**Background**

Walkers, scouts and people who pack emergency kits want to look at distant things, find a heading and signal for help. Three separate items are often left at home. We want one folding pocket binocular with a built-in compass and signal mirror. It will live in a jacket pocket or hang on a cord, and be used outdoors by adults and older children.

**Goals**

- An upright view for both eyes, magnified at least 3.5 times, through objectives at least 28 mm clear.
- Viewing axes 60 to 65 mm apart, to suit an adult eye spacing of about 63 mm.
- Sharp focus from 2.5 m to infinity, with one control for both eyes. The setting must stay put during handling.
- One large lens that also serves as a magnifier, clear of the body.
- A compass that can be read with the binocular folded, to within 5 degrees. In middle northern latitudes its needle must stay free when held 5 degrees off level. Dust must not reach the needle.
- A signal mirror at least 25 mm across.
- A covered space of at least 10 x 15 mm for a printed signal code.

**Constraints**

- Volume: 200,000 a year.
- Size folded: at most 105 x 45 x 50 mm, without the cord.
- Mass: at most 60 g, without the cord.
- Parts that fold out must move with no more than 3 N from a fingertip. Lenses must then hold themselves within 2 degrees of square to the view.
- A finger pushing with 15 N on any part that is folded out must not damage it.
- The product hangs from a braided cord 2.8 mm thick, and must survive a 50 N tug on it.

## Design

**What the brief fixes**

Two telescopes must stand about 62 mm apart in use, yet fold into a body 45 mm wide. That conflict decides the layout. The worst hand load is 15 N at the rim of an opened lens, because the lever is long and the hinge small. The compass rules out ordinary steel in the fixings near it.

**Getting two telescopes into a pocket**

1. **Galilean optics.** A convex objective and a concave eyepiece give an upright view, and stand apart by the difference of their focal lengths. With 124.5 mm and 31 mm that is about 94 mm, and the power is 124.5 / 31 = 4.0. A convex eyepiece of the same strength would need 124.5 + 31 = 155.5 mm, and prisms to turn the view upright. The price is a narrow field.

2. **Open frames on a slim body, held on edge.** Two closed tubes with 28 mm openings, 62 mm apart, are 90 mm wide before they have walls. Instead, each face of one body carries an objective and an eyepiece that lie flat when folded. Raised, their axes stand 31 mm to each side of the seam, so 62 mm apart.

3. **Compass and mirror under the objectives.** The compass lies under one folded objective and is read through it: the lens is 32.4 mm clear and the dial 30.2 mm across. The 32 mm mirror lies under the other. A flap on the body's hump covers the signal code.

**Lenses**

4. **Acrylic, moulded.** At an index of 1.49, equal faces need a radius of about 0.98 times the focal length: 121.5 mm for the objective and 30.5 mm for the eyepiece. Glass objectives would add about 5 g to a 60 g limit. Crush ribs centre each lens, and four hot-staked lugs hold its rim. Steps in the bores break up stray reflections.

**Hinges that hold a lens square**

5. **A sprung V rib in V grooves.** A plain catch with 0.1 mm of clearance, 2.45 mm from the axis, would let a lens lean 2.3 degrees. Here a coil spring draws a rib 0.3 mm into grooves 0.4 mm deep. The rib bears on both flanks and never on the floor, so there is no free angle.

6. **The same spring in all four lens hinges.** It has 0.5 mm wire, a 2.7 mm mean diameter and three active coils: 70,000 x 0.5⁴ / (8 x 2.7³ x 3) = 9.3 N/mm. Compressed by 0.8 mm, it gives 7.4 N.

7. **Objectives swing 180 degrees, eyepieces 90.** Fully open, an objective's ring starts 27 mm from the compass axis, beyond the end of the body, and serves as a magnifier. Its stop is the neck of the hinge post. A 15 N push acts 43.5 mm from the pin and the stop about 4 mm from it: 15 x 43.5 / 4 = 163 N, or 13 MPa on 6.2 x 2 mm. The pin bears harder, on the 3.1 mm of post beside the spring: 163 / (3.1 x 1.9) = 28 MPa. Its bending is still to be worked out.

**One wheel for both eyes**

8. **Both eyepieces ride on one carrier.** One dioptre is 31² / 1000 = 0.96 mm of travel. A push-pull slide would have to be set to a quarter of a millimetre by hand. A thread of 3 mm lead gives that in 30 degrees of wheel. Its lead angle is about 9 degrees, so it should lock itself.

9. **Stroke 9.2 mm.** The lenses stand 92.2 to 101.4 mm apart. Far things are sharp at 94.4 mm, and the outer end reaches about 2.3 m. A stroke of 11 mm would reach 1.9 m, but make the binocular 106.4 mm long when run out, 1.4 mm over the limit. The ends of the carrier's wings set the outer stop.

10. **Guidance.** Two wings on the carrier's stem, 20.8 mm across, slide in grooves of the body. A sprung acetal pad presses them onto the upper ledges, takes up their 0.2 mm of play and adds drag. A 15 N push on a raised eyepiece bends the stem with 15 x 41.3 = 620 N mm. Its section modulus is about 24 mm³, so it sees 26 MPa.

**A compass among hinges**

11. **A separate capsule.** The needle hangs on a hardened point, and its cap has 0.6 mm of room under the window, so it cannot come off. The window is cemented all round. Hinge pins, screw and insert are brass, and the springs are 316 stainless steel, so they do not pull the needle.

**Making it at 200,000 a year**

- **Shells, flap, lens frames, carrier, cup and dial:** injection-moulded, the shells and objective frames in polycarbonate and the rest in ABS. The shells part at the seam, with 1 degree of draft and mostly 1.5 mm walls. A ridge 0.35 mm high on the upper seam melts in an ultrasonic weld. Pegs with 0.04 mm of play line up the two hinge posts.
- **Focus wheel and pad:** moulded acetal, since both slide on ABS and polycarbonate.
- **Lenses and window:** moulded acrylic in polished tools. Each lens has a flat on its rim for the gate.
- **Hinge pins:** cold-headed brass, knurled at one end to grip one knuckle.
- **Needle:** stamped from hard spring-steel strip. **Needle cap:** headed brass.
- **Pivot:** headed stainless steel 420, hardened, then ground to its point.
- **Springs:** coiled stainless steel 316, five alike.
- **Bought:** glass mirror 32 x 2 mm, brass M4 x 4 insert, brass M4 x 4 set screw with a locking patch, braided cord.

**Order of assembly**

1. Stake the cap into the needle and magnetise it.
2. Press the pivot into the cup, glue in the dial, set the needle on its point and cement the window.
3. Stake the four lenses into their frames.
4. Heat-set the insert in the lower shell. Screw the wheel onto the carrier and lay both in.
5. Close the upper shell and weld.
6. Glue in compass and mirror. Fit pad, spring and screw.
7. Fit each objective and eyepiece with its spring, and press in its pin.
8. Pin the flap. Pass the cord through the lanyard eye and knot its ends together.

**Check against the brief**

- **Power, at least 3.5:** met, 4.0, upright.
- **Objective, at least 28 mm clear:** met. The lens is 32.4 mm clear, and for a view straight ahead the body shades less than 2 mm of its lower edge.
- **Axes 60 to 65 mm apart:** met, 62 mm.
- **Focus 2.5 m to infinity, one control:** not shown for moulded lenses; the model reaches about 2.3 m. The lenses stop at 101.4 mm apart, and 2.5 m needs 94.4 + 124.5² / (2500 - 124.5) = 100.9 mm, so 0.5 mm is left. Half a percent more focal length, 0.6 mm, uses that up. The lenses' tolerance, and the match between the two eyes, must be set before release, and the near end is to be checked with moulded lenses. Only 2.2 mm of travel lies inside the far focus, which suits short sight to about 2 dioptres.
- **Focus stays set:** to be tested. Thread play and wheel float lose 0.3 mm on a reversal.
- **Magnifier clear of the body:** met. The ring starts 27 mm from the compass axis, and the body ends at 26.3 mm.
- **Compass read folded, to 5 degrees:** ticks stand every 5 degrees, so half a space is 2.5. No mark on the body shows the direction of travel, so the body must be lined up with a landmark by eye. The needle is white at both ends, and the dial has no figures. The shell needs a direction mark, the needle a coloured north end and the dial its figures. Lining up by eye and pivot friction are to be tested.
- **Needle free at 5 degrees of tilt:** to be tested. A level needle has 9 degrees, but the field's dip may take 4 of them. That leaves the 5 required and nothing over, so the needle's balance must be worked out for these latitudes. Near the equator and further south this needle fails.
- **Dust:** to be tested. The pivot's knurled hole runs through the cup's floor, so the glue under the cup must run unbroken round its ring-shaped seat.
- **Mirror, at least 25 mm:** met, 32 mm.
- **Covered code space, 10 x 15 mm:** met, 11.4 x 18.9 mm clear of the hook. The print itself is still to be specified.
- **Volume, 200,000 a year:** the processes suit it; output is to be tested.
- **Size:** met, 95.4 x 40 x 43.3 mm with the focus run in. With it run fully out the length is 95.4 + 9.2 = 104.6 mm.
- **Mass, at most 60 g:** estimated at 56 g, of which about 3 g is what polycarbonate adds over ABS; to be weighed.
- **Fingertip force, at most 3 N:** estimated at 1 N for objectives, 1.9 N for eyepieces and 1.5 N for the flap; to be tested.
- **Square within 2 degrees:** to be tested on moulded parts.
- **15 N on opened parts:** to be tested, with little to spare. In ABS, the edges of the objective post's grooves may start to yield locally at about 13 N. Both shells, and the objective frames whose ribs press on those edges, are therefore polycarbonate, which yields at about 60 MPa against 45: 13 x 60 / 45 = 17 N. The hinge grease, glue and knurled pins must be tested for cracking them, and the hotter staking for marking the acrylic lenses.
- **Cord, 2.8 mm, and 50 N tug:** the eye is 3 mm. The tug is to be tested, since both shells form the eye and its outer land relies on the weld.

Two more weak spots remain. Nothing adjusts the two views to each other: 0.1 mm of error at an eyepiece turns its view by 0.1 / 31 rad, or 11 minutes of arc. The errors of hinges, lenses and weld must be added up against what two eyes can merge. A wheel forced against its end stop also loads the thread hard, which needs a test.

design.py (build123d, millimetres) builds the pieces and their assembly, and ends with product, the parts list, where each made piece names the folder of its shop programs. Its other words: bodies: what moves as one, the first standing still; joins: how the copies of a body hold; joints: a tree, each at 0 in the pose drawn; holds_by: the pair that keeps a setting, or hand, or load; lifted: off the floor for this move; stops: copies that meet at the end of a range; couples: gears, screws, belts and cables; followers: pushed along until they touch; springs: their two ends; cables: drawn only; order: each copy with the way it comes from, and how far; show: about six seconds of the product at work; limbs: a latch, tab or flap that bends as part of its piece; yearly: how many are made in a year; spec: the ratings, loads, sizes and flows of such a product; turn: leaves its place by turning; lead: screwed in along its way.

FILE: design.py
"""Folding pocket binocular, 4 x 32, with compass and signal mirror."""
from math import cos, radians, sin, sqrt, tan

from build123d import *


# Body: y from the compass axis, z from the seam between the shells
MID = 21.5  # seam above the floor
WALL, DRAFT, PLAY, EDGE_R, INSIDE_R = 1.5, 1, 0.2, 0.8, 0.4
END_WALL, SEAT_WALL, WELD_PLAY = 2.5, 2, 0.3  # walls that take the focus thread's push, and the play of fits across the weld
HEAD_R, HEAD_H, COLLAR_R, COLLAR_H = 20, 4.5, 18.5, 7.5
STEM_W, STEM_H, STEM_END, STEM_ARC_R = 24, 12, -63.5, 21
HUMP_NEAR, HUMP_H, HUMP_ROOF = -46, 18.2, 1.2
SCOOP_Y, SCOOP_R = -53.5, 11.3  # clears the eyepiece when it is run in
POST_R, BUTTRESS_Y, SWELL_Y, SWELL_R = 2.8, 20.8, 5, 15  # the objective's post stands on a buttress as wide as the fork, where the collar swells
LOOP_Y, LOOP_D, LOOP_END, LOOP_H = 21.8, 3, 25, 2.2  # lanyard eye
SEAT_FAR, SEAT_NEAR, RIB, WINDOW_H = -23, -32.7, 1.2, 13.5  # cross walls and the wheel's openings
PEGS, PEG_D, PEG_L, PEG_PLAY = [(5, 18.4), (8.5, -18.6)], 1.6, 2, 0.04  # they line up the two posts for welding
DIRECTOR_H = 0.35  # the ridge on the upper shell's seam that melts in the weld
LEDGE = 0.9  # the stem's walls are thicker by this, and rebated at the seam to guide the carrier's wings
SCREW_Y, SCREW_D, SCREW_L, SCREW_BOSS_Z, PAD_H = -48, 4, 4, 3, 2  # screw, spring and pad press the wings onto the upper ledges
INSERT_D, INSERT_L, INSERT_HOLE_L, BORE_DRAFT = 5, 4, 5, 0.6  # the screw runs in an M4 brass heat-set insert
MIRROR_D, MIRROR_T, MIRROR_Z = 32, 2, 4.8  # under the lower objective

# Hinges: each pin is knurled into one outer knuckle. A spring in the middle knuckle of each lens draws a V rib into crossed V grooves
HOLE_D, FLAP_HOLE_D, PIN_PLAY = 2, 1.4, 0.1
PIN_PRESS, KNURL_PITCH = 0.01, 0.4  # a knurl's crests stand 0.2 over its hole; it is drawn at its mean size
OBJ_PIN_L, EYE_PIN_L, FLAP_PIN_L = 13, 23, 23
HINGE_W, SEAT_GAP, LIFT_GAP = 6.2, 0.05, 0.4  # the middle knuckle, and its gaps on the rib's side and on the spring's
CLICK_W, CLICK_H, CLICK_L = 1, 0.3, 4.9  # the greased rib bears on both flanks and points at the lens when that is up
SPRING_D, SPRING_WIRE, SPRING_COILS, SPRING_FREE, SPRING_L = 3.2, 0.5, 3, 4.3, 3.5  # 7.4 N as fitted
SLOT_W, SPRING_X = SEAT_GAP + HINGE_W + LIFT_GAP, HINGE_W / 2 + LIFT_GAP
AXIS_Z = 31  # each telescope's axis: an eye spacing of 62

# Objective
OBJ_R, OBJ_H, OBJ_TEETH, SERRATION = 20, 5, 120, 0.3
OBJ_MOUTH_R, OBJ_OPEN_R, OBJ_STEPS, OBJ_SEAT_Z = 18.4, 16.3, 8, 2.4
OBJ_LENS_R, OBJ_LENS_EDGE, OBJ_CURVE = 17, 1.3, 121.5  # focal length +124.5
OBJ_REACH = AXIS_Z - COLLAR_H
FORK_W, EAR_R, EAR_TIP_R, ROOF_Z, ROOF_END, FLUTE_Y, FLUTE_Z, FLUTE_R = 13.5, 2.5, 1.5, 3, 23.8, 22.8, 6.1, 2.2
LENS_PLAY, STAKES, STAKE_W, STAKE_T = 0.1, 4, 3, 0.6  # each lens is held by lugs, hot-staked from behind
CRUSH_RIBS, CRUSH_R, CRUSH, GATE_FLAT = 8, 0.6, 0.04, 0.3  # crush ribs centre it first, and its gate stub stands on a flat

# Eyepiece
EYE_R, EYE_TOP, EYE_BOTTOM, EYE_TEETH, EYE_REACH = 10.3, 3.5, -2, 60, 13.5
EYE_MOUTH_R, EYE_OPEN_R, EYE_STEPS, EYE_SEAT_Z = 8.7, 7.3, 4, 1.7
EYE_LENS_R, EYE_LENS_EDGE, EYE_DISH_R, EYE_CURVE = 8, 2.6, 6.3, 30.5  # focal length -31
TAB_TOP, HEEL_R = 3.2, 0.6

# Carrier and focus wheel
BAR_Y, BAR_Z, BAR_W, BAR_R = -72, AXIS_Z - EYE_REACH, 24, 2.6
WEB_W, WEB_T, WEB_RIB_W, SHELF_T = 12, 3, 4, 2  # the ribbed web joins the two bars
ROD_D, ROD_FLATS, ROD_END = 7, 5, 49
LEAD, THREAD_DEPTH, THREAD_FLANK, GROOVE_W, NUT_ARC = 3, 0.8, 30, 2, 330
WING_W, WING_T, WING_L = 20.8, 2.4, 16.8
STROKE = 9.2  # lenses 92.2 to 101.4 apart: sharp at 94.4 for far things, at 100.9 for 2.5 m
RUN_IN = STEM_END - BAR_Y - WEB_T
RUN_OUT = STROKE - RUN_IN
WHEEL_Y, WHEEL_R, WHEEL_ROOT_R, WHEEL_W, LOBES = -28.5, 16.5, 14, 7, 14
HUB_D, HUB_FAR, SHOULDER_D, NUT_Y = 10.4, -21.5, 12.4, -30.5
END_FLOAT, THREAD_PLAY = 0.2, 0.1  # together the focus's lost motion

# Flap
FLAP_Y, FLAP_R, FLAP_W, FLAP_BEVEL, BARREL_W, BARREL_HOLE_L, FLAP_OPEN = -22.6, 1.7, 23.5, 2.3, 18, 4, 183
FLAP_Z, FLAP_ROOT = HUMP_H + PLAY + FLAP_R, FLAP_R + 0.3
KNUCKLE_X, KNUCKLE_W = BARREL_W / 2 + PLAY, 2.4
CATCH_Y, CATCH_L, CATCH_T, CATCH_H, CATCH_SLOT = -38, 9.2, 1.2, 2.4, 1  # a springy tongue in the hump's roof keeps the flap shut
HOOK_W, HOOK_T, BARB = 2.4, 1.3, 0.5  # the flap's hook

# Compass
CUP_R, CUP_BORE_R, CUP_Z, CUP_H, CUP_FLOOR, CUP_BOSS_D, CUP_BOSS_H = 17, 15.2, -1.6, 8.9, 1.1, 3.4, 3
GLASS_R, GLASS_T = 15.9, 1.8  # it takes 100 N to bend the window onto the cap
DIAL_FLAT, NOTCH_W = 0.6, 3  # at the south, the dial's gate stub stands on a flat, and the window's in a notch of the cup's rim
DIAL_R = CUP_BORE_R - 0.1
DIAL_T, TICKS, TICK_R, TICK_W, TICK_DEPTH = 1, 72, 12, 0.3, 0.2
PIVOT_D, PIVOT_L, POINT_L, POINT_R = 1.2, 5.6, 0.9, 0.02  # the polished 60 degree point is ball-ended, and drawn as a tiny flat
NEEDLE_L, NEEDLE_W, NEEDLE_HUB_D, NEEDLE_TIP_R, NEEDLE_T, HEADING = 26, 3.4, 6.6, 0.3, 0.3, 5
DIP = 0.3  # the tips are shifted south, to balance the field's downward pull on the north end
CAP_D, CAP_H, CAP_SHANK_D = 3.6, 1.9, 2.8
CAP_CONE_D, CAP_APEX, CAP_SEAT_R, CAP_LIP_D, CAP_LIP_T = 2.2, 1, 0.2, 3.3, 0.3
PIVOT_TIP = CUP_Z + PIVOT_L

# Lanyard: one cord, through the eye, hanked, and its two ends knotted together
CORD_D = 2.8
CORD = [(-47, 106, 2), (-42, 101, 3), (-37, 98, 7), (-34, 95, 3), (-38, 95, 2), (-38, 100, 4), (-32, 98, 2), (-21, 95, 2), (-15, 85, 4),
        (-18, 79, 3), (-24, 75, 3), (-22, 68, 2), (-15, 64, 2), (-12, 52, 2), (-10, 38, 2), (-7, 38, 2), (-9, 53, 2), (-14, 68, 2),
        (-26, 79, 3), (-34, 70, 2), (-40, 66, 2), (-42, 72, 2), (-37, 82, 2), (-28, 85, 2), (-22, 79, 5), (-19, 69, 9), (-8, 51, 13),
        (-2, 37, 17), (-4.5, 26, MID), (-HINGE_W / 2, LOOP_Y, MID), (HINGE_W / 2, LOOP_Y, MID), (4.5, 26, MID), (2, 37, 17), (-2, 53, 13), (-8, 63, 10),
        (-11, 73, 8), (-15, 74, 4), (-11, 65, 4), (-3, 56, 6), (1, 42, 6), (-2, 40, 4), (-6, 53, 4), (-14, 66, 5), (-22, 73, 6),
        (-19, 66, 5), (-10, 54, 6), (-6, 40, 7), (-2, 41, 11), (-5, 53, 11), (-15, 70, 9), (-25, 85, 7), (-29, 89, 5), (-28, 85, 5),
        (-21, 78, 9), (-18, 83, 8), (-19, 95, 5), (-32, 99, 5), (-36, 103, 3), (-40, 100, 7), (-37, 96, 5), (-41, 103, 4), (-45, 108, 3)]

STANDING = (Align.CENTER, Align.CENTER, Align.MIN)
ALONG_X, ALONG_Y = (0, 90, 0), (90, 0, 0)


def polar(r, angle):
    return r * cos(radians(angle)), r * sin(radians(angle))


def lean(height, angle=DRAFT):
    return abs(height) * tan(radians(angle))


def block(width, y0, y1, height, edge_r=0):
    """A drafted block, centred in x, standing on z = 0."""
    with BuildPart() as part:
        with BuildSketch(), Locations((0, (y0 + y1) / 2)):
            Rectangle(width, y1 - y0)
        extrude(amount=height, taper=DRAFT)
        if edge_r:
            fillet(part.edges().filter_by_position(Axis.Z, 1, height + 1), edge_r)
    return part.part


def turned(*points):
    """The solid of revolution of an outline of (r, z) points."""
    with BuildPart() as part:
        with BuildSketch(Plane.XZ):
            with BuildLine():
                Polyline(*points, close=True)
            make_face()
        revolve(axis=Axis.Z)
    return part.part


def toothed(tooth, count, height, draft=DRAFT):
    """A drafted disc whose rim repeats one tooth of (radius, fraction of the pitch) points."""
    with BuildPart() as part:
        for z in (0, height):
            shrink = 1 - lean(z, draft) / max(r for r, _ in tooth)
            with BuildSketch(Plane.XY.offset(z)):
                Polygon(*[polar(r * shrink, (k + at) * 360 / count) for k in range(count) for r, at in tooth], align=None)
        loft(ruled=True)
    return part.part


def serrated(r, count, height):
    return toothed([(r, -0.15), (r, 0.15), (r - SERRATION, 0.5)], count, height)


def lens_bore(mouth_r, open_r, steps, top, seat_z, seat_r, bottom):
    """Anti-glare steps above a shoulder, and the lens seat with its tapered crush ribs below it."""
    tread, rise = (mouth_r - open_r) / (steps - 1), (top - seat_z - 0.3) / steps
    stairs = [(mouth_r - k * tread, top - (k + down) * rise) for k in range(steps) for down in (0, 1)]
    with BuildPart() as part:
        add(turned((0, top), *stairs[:-1], (open_r, seat_z), (seat_r, seat_z), (seat_r + lean(seat_z - bottom), bottom), (0, bottom)))
        with Locations((0, 0, bottom)), PolarLocations(seat_r - LENS_PLAY - CRUSH + CRUSH_R, CRUSH_RIBS, 180 / CRUSH_RIBS):
            Cone(CRUSH_R - 2 * CRUSH, CRUSH_R, seat_z - bottom, align=STANDING, mode=Mode.SUBTRACT)
    return part.part


def stake(frame, seat_r, lens_back, bottom):
    """The frame with lugs of its seat's wall pushed in over the lens's rim."""
    with BuildPart() as part:
        add(frame)
        with PolarLocations(seat_r, STAKES, 180 / STAKES):
            with Locations((0, 0, lens_back - STAKE_T)):
                Box(2 * STAKE_T, STAKE_W, STAKE_T, align=STANDING)
            with Locations((0, 0, bottom)):
                Box(3 * STAKE_T, STAKE_W, lens_back - STAKE_T - bottom, align=STANDING, mode=Mode.SUBTRACT)
    return part.part


def vee(depth, length):
    """A rib with flanks of 45 degrees. It crosses a hinge's axis along y, and reaches so deep into the middle knuckle's -x face."""
    flank = [(d - HINGE_W / 2, CLICK_W / 2 - d) for d in (-SEAT_GAP, depth)]
    with BuildPart() as part:
        with BuildSketch(Plane.XZ):
            Polygon(*[(x, -z) for x, z in flank], *flank[::-1], align=None)
        extrude(amount=length / 2, both=True)
    return part.part


def click_seat():
    """The hollows of a middle knuckle on the x axis: the pin's hole, crossed grooves at one end and the spring's pocket at the other."""
    with BuildPart() as part:
        Cylinder(HOLE_D / 2, HINGE_W, rotation=ALONG_X)
        for turn in (0, 90):
            add(vee(CLICK_H + 0.1, CLICK_L + 1), rotation=(turn, 0, 0))
        with Locations((SPRING_X - SPRING_L / 2, 0)):
            Cylinder((SPRING_D + PLAY) / 2, SPRING_L, rotation=ALONG_X)
    return part.part


def thread_turn(z, start, arc, slack=0):
    """Part of a turn of the right-hand focus thread's groove, which passes +x at height z; slack thins it to the nut's rib."""
    inner, outer = ROD_D / 2 - THREAD_DEPTH + 2 * slack, ROD_D / 2 + 0.5
    half = [(GROOVE_W - slack) / 2 + (r - ROD_D / 2) * tan(radians(THREAD_FLANK)) for r in (inner, outer)]
    with BuildPart() as turn:
        with BuildLine():
            Helix(LEAD, LEAD * arc / 360, ROD_D / 2)
        with BuildSketch(Plane.XZ):
            Polygon((inner, -half[0]), (outer, -half[1]), (outer, half[1]), (inner, half[0]), align=None)
        sweep(is_frenet=True)
    return Pos(0, 0, z + LEAD * start / 360) * Rot(0, 0, start) * turn.part


def shell_form(hump_h):
    """The outside of a shell, seam down: stem, hump over the wheel with two horns that reach round the objective, and round head."""
    with BuildPart() as form:
        add(block(STEM_W, STEM_END, -10, STEM_H, EDGE_R))
        with BuildPart():
            add(block(STEM_W, HUMP_NEAR, -10, hump_h, EDGE_R))
            with Locations((0, SCOOP_Y)):
                Cone(SCOOP_R - lean(hump_h), SCOOP_R, hump_h, align=STANDING, mode=Mode.SUBTRACT)
        with Locations((0, 0, HEAD_H)):
            Cone(STEM_ARC_R, STEM_ARC_R + lean(hump_h - HEAD_H), hump_h - HEAD_H, align=STANDING, mode=Mode.SUBTRACT)
        # Cover over the wheel's far hub
        with BuildSketch(Plane.XZ.offset(CUP_R)):
            Circle(HUB_D / 2 + WALL)
            Rectangle(2 * HUB_D, HUB_D, align=(Align.CENTER, Align.MAX), mode=Mode.SUBTRACT)
        extrude(amount=-SEAT_FAR - CUP_R)
        add(turned((0, 0), (HEAD_R, 0), (HEAD_R - lean(HEAD_H), HEAD_H), (COLLAR_R, HEAD_H), (COLLAR_R - lean(COLLAR_H - HEAD_H), COLLAR_H), (0, COLLAR_H)))
    return form.part


def shell(hump_h, ledge_z):
    """What both shells share."""
    room_w, room_h, hump_room_h = STEM_W - 2 * WALL, STEM_H - WALL, hump_h - HUMP_ROOF
    root_h, neck_y = COLLAR_H - 0.3, 2 * OBJ_REACH - ROOF_END  # the neck stops the objective at 180 degrees
    slide_near, slide_far = STEM_END + END_WALL, SEAT_NEAR - SEAT_WALL
    with BuildPart() as part:
        add(shell_form(hump_h))
        # Hinge post on its buttress, with half of the lanyard eye
        with BuildPart():
            with BuildSketch(Plane.YZ):
                Polygon((COLLAR_R, 0), (LOOP_END, 0), (LOOP_END, LOOP_H - 1), (LOOP_END - 1, LOOP_H), (neck_y, LOOP_H), (neck_y, root_h), (COLLAR_R, root_h), align=None)
                with Locations((OBJ_R + PLAY, COLLAR_H)):
                    SlotOverall(OBJ_REACH + POST_R - OBJ_R - PLAY, 2 * POST_R, align=(Align.MIN, Align.CENTER))
            extrude(amount=HINGE_W / 2, both=True)
            add(block(FORK_W, CUP_BORE_R, BUTTRESS_Y, root_h))
            with Locations((0, SWELL_Y)):
                Cone(SWELL_R, SWELL_R - lean(root_h), root_h, align=STANDING)
            Cylinder(COLLAR_R - 0.5, 2 * COLLAR_H, mode=Mode.SUBTRACT)
        with Locations((0, OBJ_REACH, COLLAR_H)):
            add(click_seat(), mode=Mode.SUBTRACT)
        with Locations((0, LOOP_Y)):
            Cylinder(LOOP_D / 2, 2 * FORK_W, rotation=ALONG_X, mode=Mode.SUBTRACT)
        # Rooms in the head and between the cross walls
        Cone(HEAD_R - WALL, HEAD_R - WALL - lean(HEAD_H - WALL), HEAD_H - WALL, align=STANDING, mode=Mode.SUBTRACT)
        with BuildPart(mode=Mode.SUBTRACT):
            add(block(room_w - 2 * LEDGE, HUMP_NEAR + WALL, slide_far, hump_room_h, INSIDE_R))
            with Locations((0, SCOOP_Y)):
                Cone(SCOOP_R + WALL - lean(hump_h), SCOOP_R + WALL, hump_h, align=STANDING, mode=Mode.SUBTRACT)
            add(block(room_w - 2 * LEDGE, slide_near, slide_far, room_h, INSIDE_R))
            add(block(room_w, slide_near, slide_far, ledge_z))
            add(block(room_w, SEAT_NEAR, SEAT_FAR, hump_room_h, INSIDE_R))
        with BuildSketch(), Locations((0, SEAT_FAR)):
            Rectangle(room_w, 7)
            Polygon((-5, 0), (5, 0), (12, 4), (-12, 4), align=None, mode=Mode.SUBTRACT)
        extrude(amount=hump_room_h, taper=DRAFT, mode=Mode.SUBTRACT)
        # Openings for the wheel, seats for its hubs and square faces for its shoulders, the rod's opening and room for its tip
        add(block(2 * STEM_W, SEAT_NEAR, 2 * WHEEL_Y - SEAT_NEAR, WINDOW_H), mode=Mode.SUBTRACT)
        for d, far, near in ((HUB_D + WELD_PLAY, HUB_FAR + PLAY, slide_far - PLAY), (SHOULDER_D + 1, SEAT_FAR, SEAT_NEAR)):
            with Locations((0, (far + near) / 2)):
                Cylinder(d / 2, far - near, rotation=ALONG_Y, mode=Mode.SUBTRACT)
        with Locations((0, STEM_END)):
            Box(ROD_D + PLAY, 3 * END_WALL, ROD_FLATS + WELD_PLAY, mode=Mode.SUBTRACT)
        add(block(ROD_D + 1, SEAT_FAR, -CUP_R, ROD_FLATS / 2 + 0.5), mode=Mode.SUBTRACT)
        # Pegs on one side, and holes for the other shell's pegs on the other; those by the post have bosses
        with Locations(PEGS[0], (-PEGS[0][0], PEGS[0][1])):
            Cone(PEG_D, PEG_D + lean(HEAD_H), HEAD_H - 1, align=STANDING)
        with Locations(*[(x, y, -PEG_L) for x, y in PEGS]):
            Cylinder((PEG_D - PEG_PLAY) / 2, PEG_L, align=STANDING)
        with Locations(*[(-x, y) for x, y in PEGS]):
            Cylinder(PEG_D / 2, PEG_L + 1, align=STANDING, mode=Mode.SUBTRACT)
    return part.part


def make_upper_shell():
    side, end, cross, eye = (STEM_W - WALL) / 2, STEM_END + END_WALL / 2, SEAT_NEAR - SEAT_WALL / 2, (LOOP_Y + LOOP_D / 2 + LOOP_END) / 2
    with BuildPart() as part:
        add(shell(HUMP_H, WING_T / 2))
        Cone(CUP_R + PLAY + lean(COLLAR_H), CUP_R + PLAY, COLLAR_H, align=STANDING, mode=Mode.SUBTRACT)
        # Knuckles for the flap
        with BuildPart() as knuckle:
            with BuildSketch(Plane.YZ.offset(KNUCKLE_X)), Locations((FLAP_Y, FLAP_Z)):
                Circle(FLAP_R)
                Rectangle(2 * FLAP_R, FLAP_Z - HUMP_H + EDGE_R, align=(Align.CENTER, Align.MAX))
            extrude(amount=KNUCKLE_W)
            chamfer(knuckle.faces().sort_by(Axis.X)[-1].edges().sort_by(Axis.Z)[1:], 0.5)
            with Locations((KNUCKLE_X, FLAP_Y, FLAP_Z)):
                Cylinder(FLAP_HOLE_D / 2, 3 * KNUCKLE_W, rotation=ALONG_X, mode=Mode.SUBTRACT)
            mirror(about=Plane.YZ)
        # The catch, in an opening of the roof that also takes the hook
        with BuildSketch(Plane.XY.offset(HUMP_H)), Locations((-CATCH_L, CATCH_Y + CATCH_T / 2)):
            Rectangle(CATCH_L + HOOK_W, CATCH_T + 2 * CATCH_SLOT, align=(Align.MIN, Align.CENTER))
            with Locations((CATCH_L, 0)):
                Rectangle(2 * HOOK_W, CATCH_T / 2 + HOOK_T + CATCH_SLOT, align=(Align.CENTER, Align.MAX))
        extrude(amount=-HUMP_ROOF - INSIDE_R, mode=Mode.SUBTRACT)
        with Locations((0, CATCH_Y, HUMP_H - CATCH_H)):
            Box(CATCH_L + LEDGE, CATCH_T, CATCH_H - PLAY, align=(Align.MAX, Align.MIN, Align.MIN))
        # Energy director along the outer walls, the cross wall and the lanyard eye; it is drawn as moulded, and melts into the lower shell
        with BuildLine(mode=Mode.PRIVATE) as seam:
            Line((ROD_D / 2 + 1, end), (side - 1, end))
            Line((side, end), (side, cross))
            Line((HUB_D / 2 + 1, cross), (side - 1, cross))
            Line((side, SEAT_FAR - 1), (side, -CUP_R))
            CenterArc((0, 0), HEAD_R - WALL / 2, -52, 120)
            Line((0.5, eye), (HINGE_W / 2 - 0.5, eye))
            mirror(about=Plane.YZ)
        for run in seam.edges():
            with BuildSketch(Plane(run @ 0, x_dir=(0, 0, -1), z_dir=run % 0)):
                Polygon((0, -DIRECTOR_H), (DIRECTOR_H, 0), (0, DIRECTOR_H), align=None)
            sweep(path=run)
    return part.part

def make_lower_shell():
    # Its taller hump, mirror recess
    floor_z, step_z, guide_r = HEAD_H - WALL, STEM_H - INSERT_HOLE_L, (SPRING_D + PLAY) / 2
    with BuildPart() as part:
        add(shell(MID, WING_T / 2 + PLAY))
        with Locations((0, 0, MIRROR_Z)):
            Cylinder(MIRROR_D / 2 + 0.5, COLLAR_H - MIRROR_Z, align=STANDING, mode=Mode.SUBTRACT)
        # Seat for the compass cup
        add(turned((CUP_BORE_R - RIB, -CUP_Z), (CUP_BORE_R, -CUP_Z), (CUP_BORE_R, floor_z), (CUP_BORE_R - RIB, floor_z)))
        # Boss: one wall thick round the pad's guide, and twice as wide as the insert round that
        for r, z in ((guide_r + WALL, SCREW_BOSS_Z), (INSERT_D, step_z - WALL)):
            with Locations((0, SCREW_Y, z)):
                Cone(r, r + lean(STEM_H - WALL - z), STEM_H - WALL - z, align=STANDING)
        with Locations((0, SCREW_Y)):
            add(turned((0, 0), (guide_r + lean(step_z, BORE_DRAFT), 0), (guide_r, step_z), (INSERT_D / 2 - lean(INSERT_HOLE_L, BORE_DRAFT), step_z),
                       (INSERT_D / 2, STEM_H), (0, STEM_H)), mode=Mode.SUBTRACT)
    return part.part

def make_flap():
    """Origin on its hinge. Shut, it lies on the hump; open, on the horns."""
    under, near, root = HUMP_H - FLAP_Z, HUMP_NEAR - FLAP_Y, -FLAP_ROOT
    with BuildPart() as part:
        with BuildSketch(Plane.XZ.offset(-root)):
            Polygon((-FLAP_W / 2, under), (FLAP_W / 2, under), (FLAP_W / 2, 0), (FLAP_W / 2 - FLAP_BEVEL, FLAP_R),
                    (FLAP_BEVEL - FLAP_W / 2, FLAP_R), (-FLAP_W / 2, 0), align=None)
        extrude(amount=root - near)
        with Locations((0, SCOOP_Y - FLAP_Y)):
            Cylinder(SCOOP_R, 4 * FLAP_R, mode=Mode.SUBTRACT)
        fillet(part.edges().filter_by(Axis.Z).group_by(Axis.Y)[0], 0.5)
        # Recess for the signal code
        with BuildSketch(Plane.XY.offset(under)):
            with Locations((0, (root + near) / 2)):
                RectangleRounded(FLAP_W - 2 * FLAP_BEVEL, root - near - 2 * WALL, 1)
            with Locations((0, SCOOP_Y - FLAP_Y)):
                Circle(SCOOP_R + WALL, mode=Mode.SUBTRACT)
        extrude(amount=WALL, mode=Mode.SUBTRACT)
        with BuildSketch(Plane.YZ):
            Circle(FLAP_R)
            with Locations((root / 2, 0)):
                Rectangle(-root, 1.5 * FLAP_R)
        extrude(amount=BARREL_W / 2, both=True)
        # The pin's hole lies open underneath between the barrel's ends
        Cylinder(FLAP_HOLE_D / 2, BARREL_W, rotation=ALONG_X, mode=Mode.SUBTRACT)
        Box(BARREL_W - 2 * BARREL_HOLE_L, 2 * FLAP_ROOT, FLAP_R, align=(Align.CENTER, Align.CENTER, Align.MAX), mode=Mode.SUBTRACT)
        # Hook: its barb has a ramp each way, and lies under the catch's edge
        with BuildSketch(Plane.YZ), Locations((CATCH_Y - FLAP_Y, under - CATCH_H)):
            Polygon((-0.1, 0.1), (-0.1, CATCH_H), (BARB, CATCH_H), (BARB, CATCH_H + WALL), (-HOOK_T, CATCH_H + WALL), (-HOOK_T, -1.5), (-0.2, -1.5), (BARB, -BARB), align=None)
        extrude(amount=HOOK_W / 2, both=True)
    return part.part


def objective_blank():
    """The frame as moulded. Origin on the lens axis, level with the hinge."""
    with BuildPart() as part:
        add(serrated(OBJ_R, OBJ_TEETH, OBJ_H))
        # Fork: two fluted ears under a flat roof
        with BuildPart() as fork:
            add(block(FORK_W, OBJ_OPEN_R, OBJ_REACH + EAR_R, OBJ_H))
            fillet(fork.edges().group_by(Axis.Z)[-1].sort_by(Axis.Y)[-1], EAR_TIP_R)
            with BuildSketch(Plane.YZ), Locations((OBJ_REACH, 0)):
                Circle(EAR_R)
                Rectangle(2 * EAR_R, EAR_R, align=(Align.CENTER, Align.MIN), mode=Mode.SUBTRACT)
            extrude(amount=FORK_W / 2, both=True)
            with Locations(*[(side * (HINGE_W + FORK_W) / 2, FLUTE_Y, FLUTE_Z) for side in (1, -1)]):
                Cylinder(FLUTE_R, FORK_W, rotation=ALONG_X, mode=Mode.SUBTRACT)
            # Slot for the post, and the rib that clicks into the post's grooves
            with BuildSketch(Plane.YZ.offset(SPRING_X)), Locations((OBJ_R, ROOF_Z)):
                Rectangle(OBJ_R, 2 * ROOF_Z, align=(Align.MIN, Align.MAX))
                with Locations((ROOF_END - OBJ_R, 0)):
                    Rectangle(OBJ_H, OBJ_H, align=Align.MIN)
            extrude(amount=-SLOT_W, mode=Mode.SUBTRACT)
            with Locations((0, OBJ_REACH)):
                add(vee(CLICK_H, CLICK_L))
                Cylinder(HOLE_D / 2, FORK_W, rotation=ALONG_X, mode=Mode.SUBTRACT)
        add(lens_bore(OBJ_MOUTH_R, OBJ_OPEN_R, OBJ_STEPS, OBJ_H, OBJ_SEAT_Z, OBJ_LENS_R, 0), mode=Mode.SUBTRACT)
    return part.part


def make_objective_frame():
    return stake(objective_blank(), OBJ_LENS_R, OBJ_SEAT_Z - OBJ_LENS_EDGE, 0)


def eyepiece_blank():
    """The frame as moulded. Origin on the lens axis, level with the hinge."""
    heel, root = -EYE_REACH - BAR_R, -EYE_LENS_R
    with BuildPart() as part:
        add(serrated(EYE_R, EYE_TEETH, EYE_TOP))
        add(serrated(EYE_R, EYE_TEETH, EYE_BOTTOM))
        # Tab: its underside is the stop when shut, its heel the stop at 90 degrees
        with BuildSketch(Plane.YZ) as tab:
            with BuildLine():
                Polyline((-EYE_REACH, -BAR_R), (0.5 - EYE_R, -BAR_R), (root - 1, EYE_BOTTOM), (root, EYE_BOTTOM), (root, TAB_TOP), (heel, TAB_TOP), (heel, 0))
                RadiusArc((heel, 0), (-EYE_REACH, -BAR_R), -BAR_R - 0.1)
            make_face()
            fillet(tab.vertices().group_by(Axis.Y)[-1].sort_by(Axis.X)[0], HEEL_R)
        extrude(amount=HINGE_W / 2, both=True)
        with Locations((0, -EYE_REACH)):
            add(click_seat(), mode=Mode.SUBTRACT)
        add(lens_bore(EYE_MOUTH_R, EYE_OPEN_R, EYE_STEPS, EYE_TOP, EYE_SEAT_Z, EYE_LENS_R, EYE_BOTTOM), mode=Mode.SUBTRACT)
    return part.part


def make_eyepiece_frame():
    return stake(eyepiece_blank(), EYE_LENS_R, EYE_SEAT_Z - EYE_LENS_EDGE, EYE_BOTTOM)


def lens(r, edge, face_r, curve):
    """Two equal spherical faces inside a flat rim, which has a flat for the gate; a negative curve is hollow. The rim's upper face is z = 0."""
    rise = curve * (1 - sqrt(1 - (face_r / curve) ** 2))
    with BuildPart() as part:
        with BuildSketch(Plane.XZ):
            with BuildLine():
                RadiusArc((0, rise), (face_r, 0), curve)
                Polyline((face_r, 0), (r, 0), (r, -edge), (face_r, -edge))
                RadiusArc((face_r, -edge), (0, -edge - rise), curve)
                Line((0, -edge - rise), (0, rise))
            make_face()
        revolve(axis=Axis.Z)
        split(bisect_by=Plane.YZ.offset(r - GATE_FLAT), keep=Keep.BOTTOM)
    return part.part


def make_objective_lens():
    return lens(OBJ_LENS_R - LENS_PLAY, OBJ_LENS_EDGE, OBJ_OPEN_R - 0.1, OBJ_CURVE)


def make_eyepiece_lens():
    return lens(EYE_LENS_R - LENS_PLAY, EYE_LENS_EDGE, EYE_DISH_R, -EYE_CURVE)


def hinge_bar():
    """Two knuckles on a shelf, which lies toward +y. Origin on the hinge's axis."""
    with BuildPart() as part:
        with BuildSketch(Plane.YZ):
            Circle(BAR_R)
            Rectangle(BAR_R + SHELF_T, 2 * BAR_R, align=(Align.MIN, Align.CENTER))
        extrude(amount=BAR_W / 2, both=True)
        fillet(part.edges().filter_by(Axis.X, reverse=True), 0.5)
        with Locations((0, BAR_R + SHELF_T / 2)):
            Box(BAR_W - 1, SHELF_T, WEB_T, align=STANDING)
        with Locations((SPRING_X - SLOT_W / 2, 0)):
            Box(SLOT_W, 2 * BAR_R, 4 * BAR_R, mode=Mode.SUBTRACT)
        # The rib that clicks into the tab's grooves
        with Locations((0, BAR_R - CLICK_L / 2)):
            add(vee(CLICK_H, CLICK_L))
        Cylinder(HOLE_D / 2, BAR_W, rotation=ALONG_X, mode=Mode.SUBTRACT)
    return part.part


def make_carrier():
    """Origin midway between its hinges; the rod runs along z."""
    shelf, nut_z, land = BAR_Z - BAR_R, NUT_Y - BAR_Y, WING_W / 2 - 2 * LEDGE
    with BuildPart() as part:
        # Rod: the flats free its thread from the mould
        with BuildPart():
            add(turned((0, 0), (ROD_D / 2, 0), (ROD_D / 2, ROD_END - 1), (ROD_D / 2 - 1, ROD_END), (0, ROD_END)))
            for k in range(-3, 3):
                add(thread_turn(nut_z + k * LEAD, 90, 360), mode=Mode.SUBTRACT)
            Box(2 * ROD_D, ROD_FLATS, 3 * ROD_END, mode=Mode.INTERSECT)
        # Wings: their greased tips ride on the ledges and keep the eyepieces level; their ends are the outer stop
        with BuildSketch(Plane.XY.offset(STEM_END + END_WALL + RUN_OUT - BAR_Y)):
            Rectangle(WING_W, WING_T)
            Polygon((WING_W / 2, 0), (land, WING_T / 2), (0, WING_T / 2 + 0.3), (-land, WING_T / 2), (-WING_W / 2, 0), align=None)
            mirror(about=Plane.XZ)
        extrude(amount=WING_L)
        # Web, and a rib behind it that props the shelves under the eyepieces' heels
        Box(WEB_W, 2 * shelf, WEB_T, align=STANDING)
        Box(WEB_RIB_W, 2 * shelf, 2 * BAR_R)
        with PolarLocations(0, 2), Locations((0, -BAR_Z)):
            add(hinge_bar())
    return part.part


def make_focus_wheel():
    """Origin in the middle of the rim; the axis is z."""
    near, far, end, nut_z = (y - WHEEL_Y for y in (SEAT_NEAR + END_FLOAT / 2, SEAT_FAR - END_FLOAT / 2, HUB_FAR, NUT_Y))
    rim_r, bore_r, depth = WHEEL_ROOT_R - WALL, ROD_D / 2 + PLAY, WHEEL_R - WHEEL_ROOT_R
    # A lobe's ribbed flank, from tip to root: fractions of the depth and of the pitch
    flank = [(0, 0.07), (0.1, 0.14), (0.3, 0.16), (0.35, 0.2), (0.55, 0.21), (0.6, 0.25), (0.8, 0.27), (0.9, 0.33), (1, 0.42)]
    lobe = [(WHEEL_R - down * depth, side * at) for side in (-1, 1) for down, at in flank[::side]]
    with BuildPart() as part:
        with Locations((0, 0, -WHEEL_W / 2)):
            add(toothed(lobe, LOBES, WHEEL_W, 2))
        for side in (1, -1):
            add(turned((0, side * WALL / 2), (rim_r, side * WALL / 2), (rim_r + 0.1, side * WHEEL_W / 2), (0, side * WHEEL_W / 2)), mode=Mode.SUBTRACT)
        # Hub with a journal and a shoulder at each end
        add(turned((bore_r, near - RIB), (HUB_D / 2, near - RIB), (HUB_D / 2, near), (SHOULDER_D / 2, near), (SHOULDER_D / 2 + 0.1, 0),
                   (SHOULDER_D / 2, far), (HUB_D / 2, far), (HUB_D / 2, end), (bore_r, end)))
        add(turned((0, near - RIB), (bore_r, near - RIB), (bore_r, nut_z), (bore_r + lean(end - nut_z), end), (0, end)), mode=Mode.SUBTRACT)
        add(thread_turn(nut_z, -NUT_ARC / 2, NUT_ARC, THREAD_PLAY))
    return part.part


def make_compass_cup():
    ledge_r, ledge_z, hole_r = GLASS_R + 0.1, CUP_H - GLASS_T, PIVOT_D / 2
    with BuildPart() as part:
        add(turned((hole_r, 0), (CUP_R - lean(CUP_H), 0), (CUP_R, CUP_H), (ledge_r, CUP_H), (ledge_r, ledge_z), (CUP_BORE_R + lean(ledge_z), ledge_z),
                   (CUP_BORE_R, CUP_FLOOR), (CUP_BOSS_D / 2, CUP_FLOOR), (CUP_BOSS_D / 2, CUP_BOSS_H), (hole_r, CUP_BOSS_H)))
        # The notch stops at the ledge, so that the window seals all round
        with Locations((0, -ledge_r, ledge_z)):
            Box(NOTCH_W, NOTCH_W, GLASS_T, align=STANDING, mode=Mode.SUBTRACT)
    return part.part


def make_dial():
    with BuildPart() as part:
        Cylinder(DIAL_R, DIAL_T, align=STANDING)
        split(bisect_by=Plane.XZ.offset(DIAL_R - DIAL_FLAT), keep=Keep.BOTTOM)
        Cylinder(CUP_BOSS_D / 2 + 0.1, 3 * DIAL_T, mode=Mode.SUBTRACT)
        with BuildSketch(Plane.XY.offset(DIAL_T)):
            # Fives, twenties, the tens between them, the eight points, the four cardinals, and north
            for r, count, start, length in ((TICK_R, TICKS // 2, 5, 1), (TICK_R, TICKS // 4, 90, 1.5), (TICK_R, TICKS // 4, 100, CUP_BORE_R - TICK_R), (5, 8, 0, 1.8), (10.3, 4, 0, 1.2), (7.5, 1, 90, 3.5)):
                with PolarLocations(r, count, start):
                    Rectangle(length, TICK_W, align=(Align.MIN, Align.CENTER))
        extrude(amount=-TICK_DEPTH, mode=Mode.SUBTRACT)
    return part.part


def pin_outline(hole_d, length, knurl_l, point_l, point_r):
    """A pin that is knurled at its foot to grip a hole, and is free in it beyond."""
    grip, shank = (hole_d + PIN_PRESS) / 2, (hole_d - PIN_PLAY) / 2
    return [(0, 0), (grip, 0), (grip, knurl_l), (shank, knurl_l + 0.2), (shank, length - point_l), (point_r, length), (0, length)]


PINS = {  # hole, length, knurl, and the point's length and radius
    "objective": (HOLE_D, OBJ_PIN_L, 2.7, 0.4, 0.7),
    "eyepiece": (HOLE_D, EYE_PIN_L, 4, 0.4, 0.7),
    "flap": (FLAP_HOLE_D, FLAP_PIN_L, 1.9, 0.3, 0.4),
    "pivot": (PIVOT_D, PIVOT_L, CUP_BOSS_H, POINT_L, POINT_R),
}


def make_objective_pin():
    return turned(*pin_outline(*PINS["objective"]))


def make_eyepiece_pin():
    return turned(*pin_outline(*PINS["eyepiece"]))


def make_flap_pin():
    return turned(*pin_outline(*PINS["flap"]))


def make_pivot():
    return turned(*pin_outline(*PINS["pivot"]))


def make_needle():
    """North end toward -y. Its upper face is z = 0."""
    north, south = (DIP + side * (NEEDLE_L / 2 - NEEDLE_TIP_R) for side in (-1, 1))
    with BuildPart() as part:
        with BuildSketch() as outline:
            Polygon((NEEDLE_W / 2, 0), (NEEDLE_TIP_R, south), (-NEEDLE_TIP_R, south), (-NEEDLE_W / 2, 0), (-NEEDLE_TIP_R, north), (NEEDLE_TIP_R, north), align=None)
            Circle(NEEDLE_HUB_D / 2)
            fillet([v for v in outline.vertices() if 1 < abs(v.Y) < NEEDLE_HUB_D], 0.5)
            with Locations((0, north), (0, south)):
                Circle(NEEDLE_TIP_R)
            Circle((CAP_SHANK_D + PIN_PLAY) / 2, mode=Mode.SUBTRACT)
        extrude(amount=-NEEDLE_T)
    return part.part


def cap_outline(skirt):
    """The cap's section, with the skirt below the needle given; the head's underside is z = 0. Its cone ends in a seat much blunter than the point."""
    dome = [(CAP_D / 2 * x, CAP_H * z) for x, z in (polar(1, angle) for angle in range(0, 90, 15))]
    seat = [(CAP_SEAT_R * x, CAP_APEX + CAP_SEAT_R * (z - 1)) for x, z in (polar(1, angle) for angle in (75, 60, 45))]
    return [(0, CAP_APEX), *seat, (CAP_CONE_D / 2 - 0.2, PLAY), *skirt, (CAP_SHANK_D / 2, 0), *dome, (0, CAP_H)]


def make_needle_cap():
    bottom = -NEEDLE_T - CAP_LIP_T
    return turned(*cap_outline([(CAP_CONE_D / 2, bottom), (CAP_LIP_D / 2, bottom), (CAP_LIP_D / 2, -NEEDLE_T), (CAP_SHANK_D / 2, -NEEDLE_T)]))


def disc(d, thickness, bore=0):
    with BuildPart() as part:
        Cylinder(d / 2, thickness, align=STANDING)
        if bore:
            Hole(bore / 2)
    return part.part


def make_window():
    return disc(2 * GLASS_R, GLASS_T)


def make_spring():
    return disc(SPRING_D, SPRING_L, SPRING_D - 2 * SPRING_WIRE)


def make_pad():
    """It slides on the rod's flat; its spigot stands in the spring."""
    r, spigot_r = SPRING_D / 2, (SPRING_D - PLAY) / 2 - SPRING_WIRE
    return turned((0, 0), (r - 0.3, 0), (r, 0.3), (r, PAD_H), (spigot_r, PAD_H), (spigot_r, PAD_H + 1.5), (0, PAD_H + 1.5))


def make_insert():
    return turned((SCREW_D / 2, -INSERT_L), (INSERT_D / 2, -INSERT_L), (INSERT_D / 2, 0), (SCREW_D / 2, 0))


def make_screw():
    """ISO 4026 M4, flat point, for a 2 mm key."""
    with BuildPart() as part:
        add(turned((0, -SCREW_L), (SCREW_D / 2 - 0.5, -SCREW_L), (SCREW_D / 2, 0.5 - SCREW_L), (SCREW_D / 2, 0), (0, 0)))
        with BuildSketch():
            RegularPolygon(1, 6, major_radius=False)
        extrude(amount=-1.5, mode=Mode.SUBTRACT)
    return part.part


if __name__ == "__main__":
    up = Pos(0, 0, MID)
    down = up * Rot(0, 180, 0)
    lengthwise, inward = Rot(-90, 0, 0), Rot(0, -90, 0)
    objectives = [face * Pos(0, 0, COLLAR_H) for face in (up, down)]
    eyepieces = [face * Pos(0, BAR_Y + EYE_REACH, BAR_Z) for face in (up, down)]
    flap = up * Pos(0, FLAP_Y, FLAP_Z)
    pad = down * Pos(0, SCREW_Y, ROD_FLATS / 2)
    cup = up * Pos(0, 0, CUP_Z)
    needle = up * Pos(0, 0, PIVOT_TIP - CAP_APEX) * Rot(0, 0, HEADING)
    hinges = [place * Pos(0, y) for places, y in ((objectives, OBJ_REACH), (eyepieces, -EYE_REACH)) for place in places]
    springs = [*[hinge * Pos(SPRING_X, 0) * inward for hinge in hinges], pad * Pos(0, 0, PAD_H)]
    objective_frame, eyepiece_frame = make_objective_frame(), make_eyepiece_frame()

    assembly = Compound(children=[
        down * make_lower_shell(),  # Lower shell
        up * make_upper_shell(),  # Upper shell
        flap * make_flap(),  # Flap
        flap * Pos(FLAP_PIN_L / 2, 0) * inward * make_flap_pin(),  # Flap pin
        *[place * objective_frame for place in objectives],  # Objective frame
        *[place * Pos(0, 0, OBJ_SEAT_Z) * make_objective_lens() for place in objectives],  # Objective lens
        *[place * Pos(OBJ_PIN_L / 2, OBJ_REACH) * inward * make_objective_pin() for place in objectives],  # Objective pin
        up * Pos(0, BAR_Y) * lengthwise * make_carrier(),  # Carrier
        up * Pos(0, WHEEL_Y) * lengthwise * make_focus_wheel(),  # Focus wheel
        down * Pos(0, SCREW_Y, STEM_H) * make_insert(),  # Insert
        pad * make_pad(),  # Pad
        pad * Pos(0, 0, PAD_H + SPRING_L + SCREW_L) * make_screw(),  # Tightening screw
        *[place * eyepiece_frame for place in eyepieces],  # Eyepiece frame
        *[place * Pos(0, 0, EYE_SEAT_Z) * make_eyepiece_lens() for place in eyepieces],  # Eyepiece lens
        *[place * Pos(EYE_PIN_L / 2, -EYE_REACH) * inward * make_eyepiece_pin() for place in eyepieces],  # Eyepiece pin
        *[place * make_spring() for place in springs],  # Spring
        cup * make_compass_cup(),  # Compass cup
        cup * Pos(0, 0, CUP_FLOOR) * make_dial(),  # Dial
        cup * make_pivot(),  # Pivot
        needle * make_needle(),  # Needle
        needle * make_needle_cap(),  # Needle cap
        cup * Pos(0, 0, CUP_H - GLASS_T) * make_window(),  # Window
        down * Pos(0, 0, MIRROR_Z) * disc(MIRROR_D, MIRROR_T),  # Mirror
    ])


def put(copy, way, travel=30):
    return {"put": [copy], "from": way, "travel": travel}


def made(name, material, finish, **more):
    return {name: {"folder": name.lower().replace(" ", "_"), "material": material, "finish": finish, **more}}


def lenses_at(angle):
    return {f"{face} {kind}.turn": angle for _, face, _ in FACES for kind in ("objective", "eyepiece")}


BLACK = "#2c2f36 plastic"
UP, DOWN = [0, 0, 1], [0, 0, -1]
FACES = [(1, "upper", 1), (2, "lower", -1)]
WHEEL_IN, WHEEL_OUT = -RUN_IN * 360 / LEAD, RUN_OUT * 360 / LEAD
FINGER = 15  # newtons
product = {
    "name": "Folding binocular with compass",
    "yearly": 200000,

    "pieces": {
        **made("Lower shell", "polycarbonate", BLACK),
        **made("Upper shell", "polycarbonate", BLACK),
        **made("Flap", "ABS", BLACK),
        **made("Objective frame", "polycarbonate", BLACK, set=True),
        **made("Objective lens", "acrylic", "clear"),
        **made("Eyepiece frame", "ABS", BLACK, set=True),
        **made("Eyepiece lens", "acrylic", "clear"),
        **made("Carrier", "ABS", BLACK),
        **made("Focus wheel", "acetal (POM)", BLACK),
        **made("Pad", "acetal (POM)", BLACK),
        **made("Spring", "stainless steel 316", "stainless steel"),
        **made("Compass cup", "ABS", BLACK),
        **made("Dial", "ABS", "dark grey plastic"),
        **made("Pivot", "stainless steel 420", "stainless steel"),
        **made("Needle", "spring steel", "white paint"),
        **made("Needle cap", "brass C260", "nickel", set=True),
        **made("Window", "acrylic", "clear"),
        **made("Objective pin", "brass C260", "brass"),
        **made("Eyepiece pin", "brass C260", "brass"),
        **made("Flap pin", "brass C260", "brass"),
        "Mirror": {"bought": f"glass mirror {MIRROR_D} x {MIRROR_T}", "material": "glass", "finish": "chrome", "grams": 4},
        "Insert": {"bought": f"INSERT M{SCREW_D}x{INSERT_L}", "material": "brass", "finish": "brass"},
        # The screw is bought with a nylon locking patch on its thread
        "Tightening screw": {"bought": f"ISO4026 M{SCREW_D}x{SCREW_L}", "material": "brass", "finish": "brass"},
    },

    "bodies": {
        "body": ["Lower shell-1"],
        "flap": ["Flap-1"],
        "carrier": ["Carrier-1", "Eyepiece pin-1", "Eyepiece pin-2"],
        "wheel": ["Focus wheel-1"],
        "needle": ["Needle-1", "Needle cap-1"],
        **{f"{face} objective": [f"Objective frame-{n}", f"Objective lens-{n}", f"Objective pin-{n}"] for n, face, _ in FACES},
        **{f"{face} eyepiece": [f"Eyepiece frame-{n}", f"Eyepiece lens-{n}", f"Spring-{n + 2}"] for n, face, _ in FACES},
    },
    "joins": [
        ["Upper shell-1", "Lower shell-1", "weld"],  # ultrasonic, along the outer and the cross walls
        ["Compass cup-1", "Lower shell-1", "glue"],
        ["Mirror-1", "Lower shell-1", "glue"],
        ["Dial-1", "Compass cup-1", "glue"],
        ["Window-1", "Compass cup-1", "glue"],
        ["Insert-1", "Lower shell-1", "press"],  # hot, flush with the stem
        ["Flap pin-1", "Upper shell-1", "press"],
        ["Pivot-1", "Compass cup-1", "press"],
        ["Needle cap-1", "Needle-1", "stake"],
        *[join for n in (1, 2) for join in (
            [f"Objective frame-{n}", f"Objective lens-{n}", "stake"],
            [f"Eyepiece frame-{n}", f"Eyepiece lens-{n}", "stake"],
            [f"Objective pin-{n}", f"Objective frame-{n}", "press"],
            [f"Eyepiece pin-{n}", "Carrier-1", "press"])],
    ],
    "joints": [
        {"name": "wheel", "type": "hinge", "on": "body", "moves": "wheel", "at": [0, WHEEL_Y, MID], "axis": [0, 1, 0], "range": [WHEEL_IN, WHEEL_OUT]},
        # The self-locking thread keeps the focus, and the sprung pad adds drag
        {"name": "focus", "type": "slide", "on": "body", "moves": "carrier", "at": [0, STEM_END, MID], "axis": [0, -1, 0],
         "range": [-RUN_IN, RUN_OUT], "holds_by": ["Pad-1", "Carrier-1"]},
        {"name": "flap", "type": "hinge", "on": "body", "moves": "flap", "at": [0, FLAP_Y, MID + FLAP_Z], "axis": [-1, 0, 0],
         "range": [0, FLAP_OPEN], "holds_by": ["Upper shell-1", "Flap-1"]},
        # The needle turns without end, and its load is the earth's field
        {"name": "needle", "type": "ball", "on": "body", "moves": "needle", "at": [0, 0, MID + PIVOT_TIP], "axis": UP,
         "range": {"tilt": [-9, 9], "lean": [-9, 9], "turn": [-180, 180]}, "holds_by": "load"},
        # Between its clicks each lens rides sideways on the rib
        *[{"name": f"{face} objective", "type": "turn-slide", "on": "body", "moves": f"{face} objective", "at": [0, OBJ_REACH, MID + way * COLLAR_H],
           "axis": [-way, 0, 0], "range": {"turn": [0, 180], "slide": [0, LIFT_GAP]},
           "holds_by": [f"{face.title()} shell-1", f"Objective frame-{n}"], "lifted": way < 0} for n, face, way in FACES],
        *[{"name": f"{face} eyepiece", "type": "turn-slide", "on": "carrier", "moves": f"{face} eyepiece", "at": [0, BAR_Y, MID + way * BAR_Z],
           "axis": [way, 0, 0], "range": {"turn": [0, 90], "slide": [0, LIFT_GAP]},
           "holds_by": ["Carrier-1", f"Eyepiece frame-{n}"], "lifted": way < 0} for n, face, way in FACES],
    ],
    "limbs": [{"name": "catch", "of": "Upper shell-1", "box": [[-CATCH_L, CATCH_Y - PLAY, HUMP_H - CATCH_H - PLAY], [PLAY, CATCH_Y + CATCH_T + PLAY, HUMP_H + PLAY]],
               "at": [-CATCH_L, CATCH_Y + CATCH_T / 2, HUMP_H - CATCH_H / 2], "axis": UP, "range": [0, 3]}],
    "springs": [spring for n, face, way in FACES for spring in (
        {"copy": f"Spring-{n}", "from": ["body", [way * (SPRING_X - SPRING_L), OBJ_REACH, MID + way * COLLAR_H]],
         "to": [f"{face} objective", [way * SPRING_X, OBJ_REACH, MID + way * COLLAR_H]]},
        {"copy": f"Spring-{n + 2}", "from": [f"{face} eyepiece", [way * (SPRING_X - SPRING_L), BAR_Y, MID + way * BAR_Z]],
         "to": ["carrier", [way * SPRING_X, BAR_Y, MID + way * BAR_Z]]})],
    "couples": [{"follows": "focus", "drive": "wheel", "ratio": LEAD / 360, "between": ["Carrier-1", "Focus wheel-1"]}],
    "followers": [
        {"joint": "catch", "between": ["Upper shell-1", "Flap-1"], "toward": -1},
        *[{"joint": f"{face} objective.slide", "between": [f"Objective frame-{n}", f"{face.title()} shell-1"], "toward": -1} for n, face, _ in FACES],
        *[{"joint": f"{face} eyepiece.slide", "between": [f"Eyepiece frame-{n}", "Carrier-1"], "toward": -1} for n, face, _ in FACES],
    ],
    "stops": [
        *[{"joint": "focus", "at": at, "between": ["Carrier-1", "Upper shell-1"]} for at in (-RUN_IN, RUN_OUT)],
        *[{"joint": "flap", "at": at, "between": ["Flap-1", "Upper shell-1"]} for at in (0, FLAP_OPEN)],
        *[{"joint": f"{face} objective.turn", "at": at, "between": [f"Objective frame-{n}", f"{face.title()} shell-1"]} for n, face, _ in FACES for at in (0, 180)],
        *[{"joint": f"{face} eyepiece.turn", "at": at, "between": [f"Eyepiece frame-{n}", "Carrier-1"]} for n, face, _ in FACES for at in (0, 90)],
    ],
    "cables": [{"d": CORD_D, "finish": "black fabric", "through": [
        ["body", at, (Vector(after) - Vector(before)).normalized()] for before, at, after in zip([CORD[0], *CORD], CORD, [*CORD[1:], CORD[-1]])]}],
    "order": [
        {"group": "needle", "steps": [{"put": ["Needle-1"]}, put("Needle cap-1", UP)]},
        {"group": "compass", "steps": [{"put": ["Compass cup-1"]}, put("Pivot-1", DOWN), put("Dial-1", UP), put("@needle", UP), put("Window-1", UP)]},
        {"group": "drive", "steps": [{"put": ["Carrier-1"]}, {**put("Focus wheel-1", [0, 1, 0], 5 * LEAD), "lead": LEAD, "at": [0, WHEEL_Y, MID]}]},
        *[{"group": f"{face} objective", "steps": [{"put": [f"Objective frame-{n}"]}, put(f"Objective lens-{n}", [0, 0, -way])]} for n, face, way in FACES],
        *[{"group": f"{face} eyepiece", "steps": [{"put": [f"Eyepiece frame-{n}"]}, put(f"Eyepiece lens-{n}", [0, 0, -way]), put(f"Spring-{n + 2}", [way, 0, 0])]}
          for n, face, way in FACES],
        {"put": ["Lower shell-1"]},
        put("Insert-1", DOWN),
        put("@drive", UP, 45),
        put("Upper shell-1", UP),
        put("@compass", UP),
        *[put(copy, DOWN) for copy in ("Mirror-1", "Pad-1", "Spring-5", "Tightening screw-1")],
        *[step for n, face, way in FACES for step in (
            put(f"Spring-{n}", [way, 0, 0]), {"put": [f"@{face} objective"], "path": [[-way * CLICK_H, 0, 0], [0, 0, way * 30]]}, put(f"Objective pin-{n}", [way, 0, 0]),
            put(f"@{face} eyepiece", [0, 0, way]), put(f"Eyepiece pin-{n}", [way, 0, 0]))],
        put("Flap-1", UP),
        put("Flap pin-1", [1, 0, 0]),
    ],
    "show": [
        {"move": {"needle.turn": -40}, "seconds": 0.5},
        {"move": {"needle.turn": 0, **lenses_at(90)}, "seconds": 1.5},
        {"move": {"wheel": WHEEL_OUT}, "seconds": 1},
        {"move": {"wheel": WHEEL_IN}, "seconds": 1.5},
        {"move": {"upper objective.turn": 180, "flap": 90}, "seconds": 1},
        {"move": {"wheel": 0, "flap": 0, **lenses_at(0)}, "seconds": 1.5},
    ],
    "spec": {
        "size": [100, 40, 42], "grams": 56,
        "work": [{"drive": "wheel", "by": "finger", "out": "focus", "travel": STROKE, "newtons": 5}],
        # A finger on a folded eyepiece and against each open stop, finger and thumb on the wheel, and a tug on the lanyard
        "loads": [{"on": "Eyepiece frame-1", "newtons": FINGER, "way": DOWN, "at": [0, BAR_Y + EYE_REACH + EYE_MOUTH_R + 1, MID + BAR_Z + EYE_TOP]},
                  {"joint": "upper objective.turn", "newtons": FINGER},
                  {"joint": "upper eyepiece.turn", "newtons": FINGER},
                  {"joint": "flap", "newtons": FINGER},
                  {"joint": "wheel", "newton_metres": 2 * FINGER * WHEEL_R / 1000},
                  {"on": "Upper shell-1", "newtons": 50, "way": [0, 1, 0], "at": [0, LOOP_END, MID]}],
    },
}
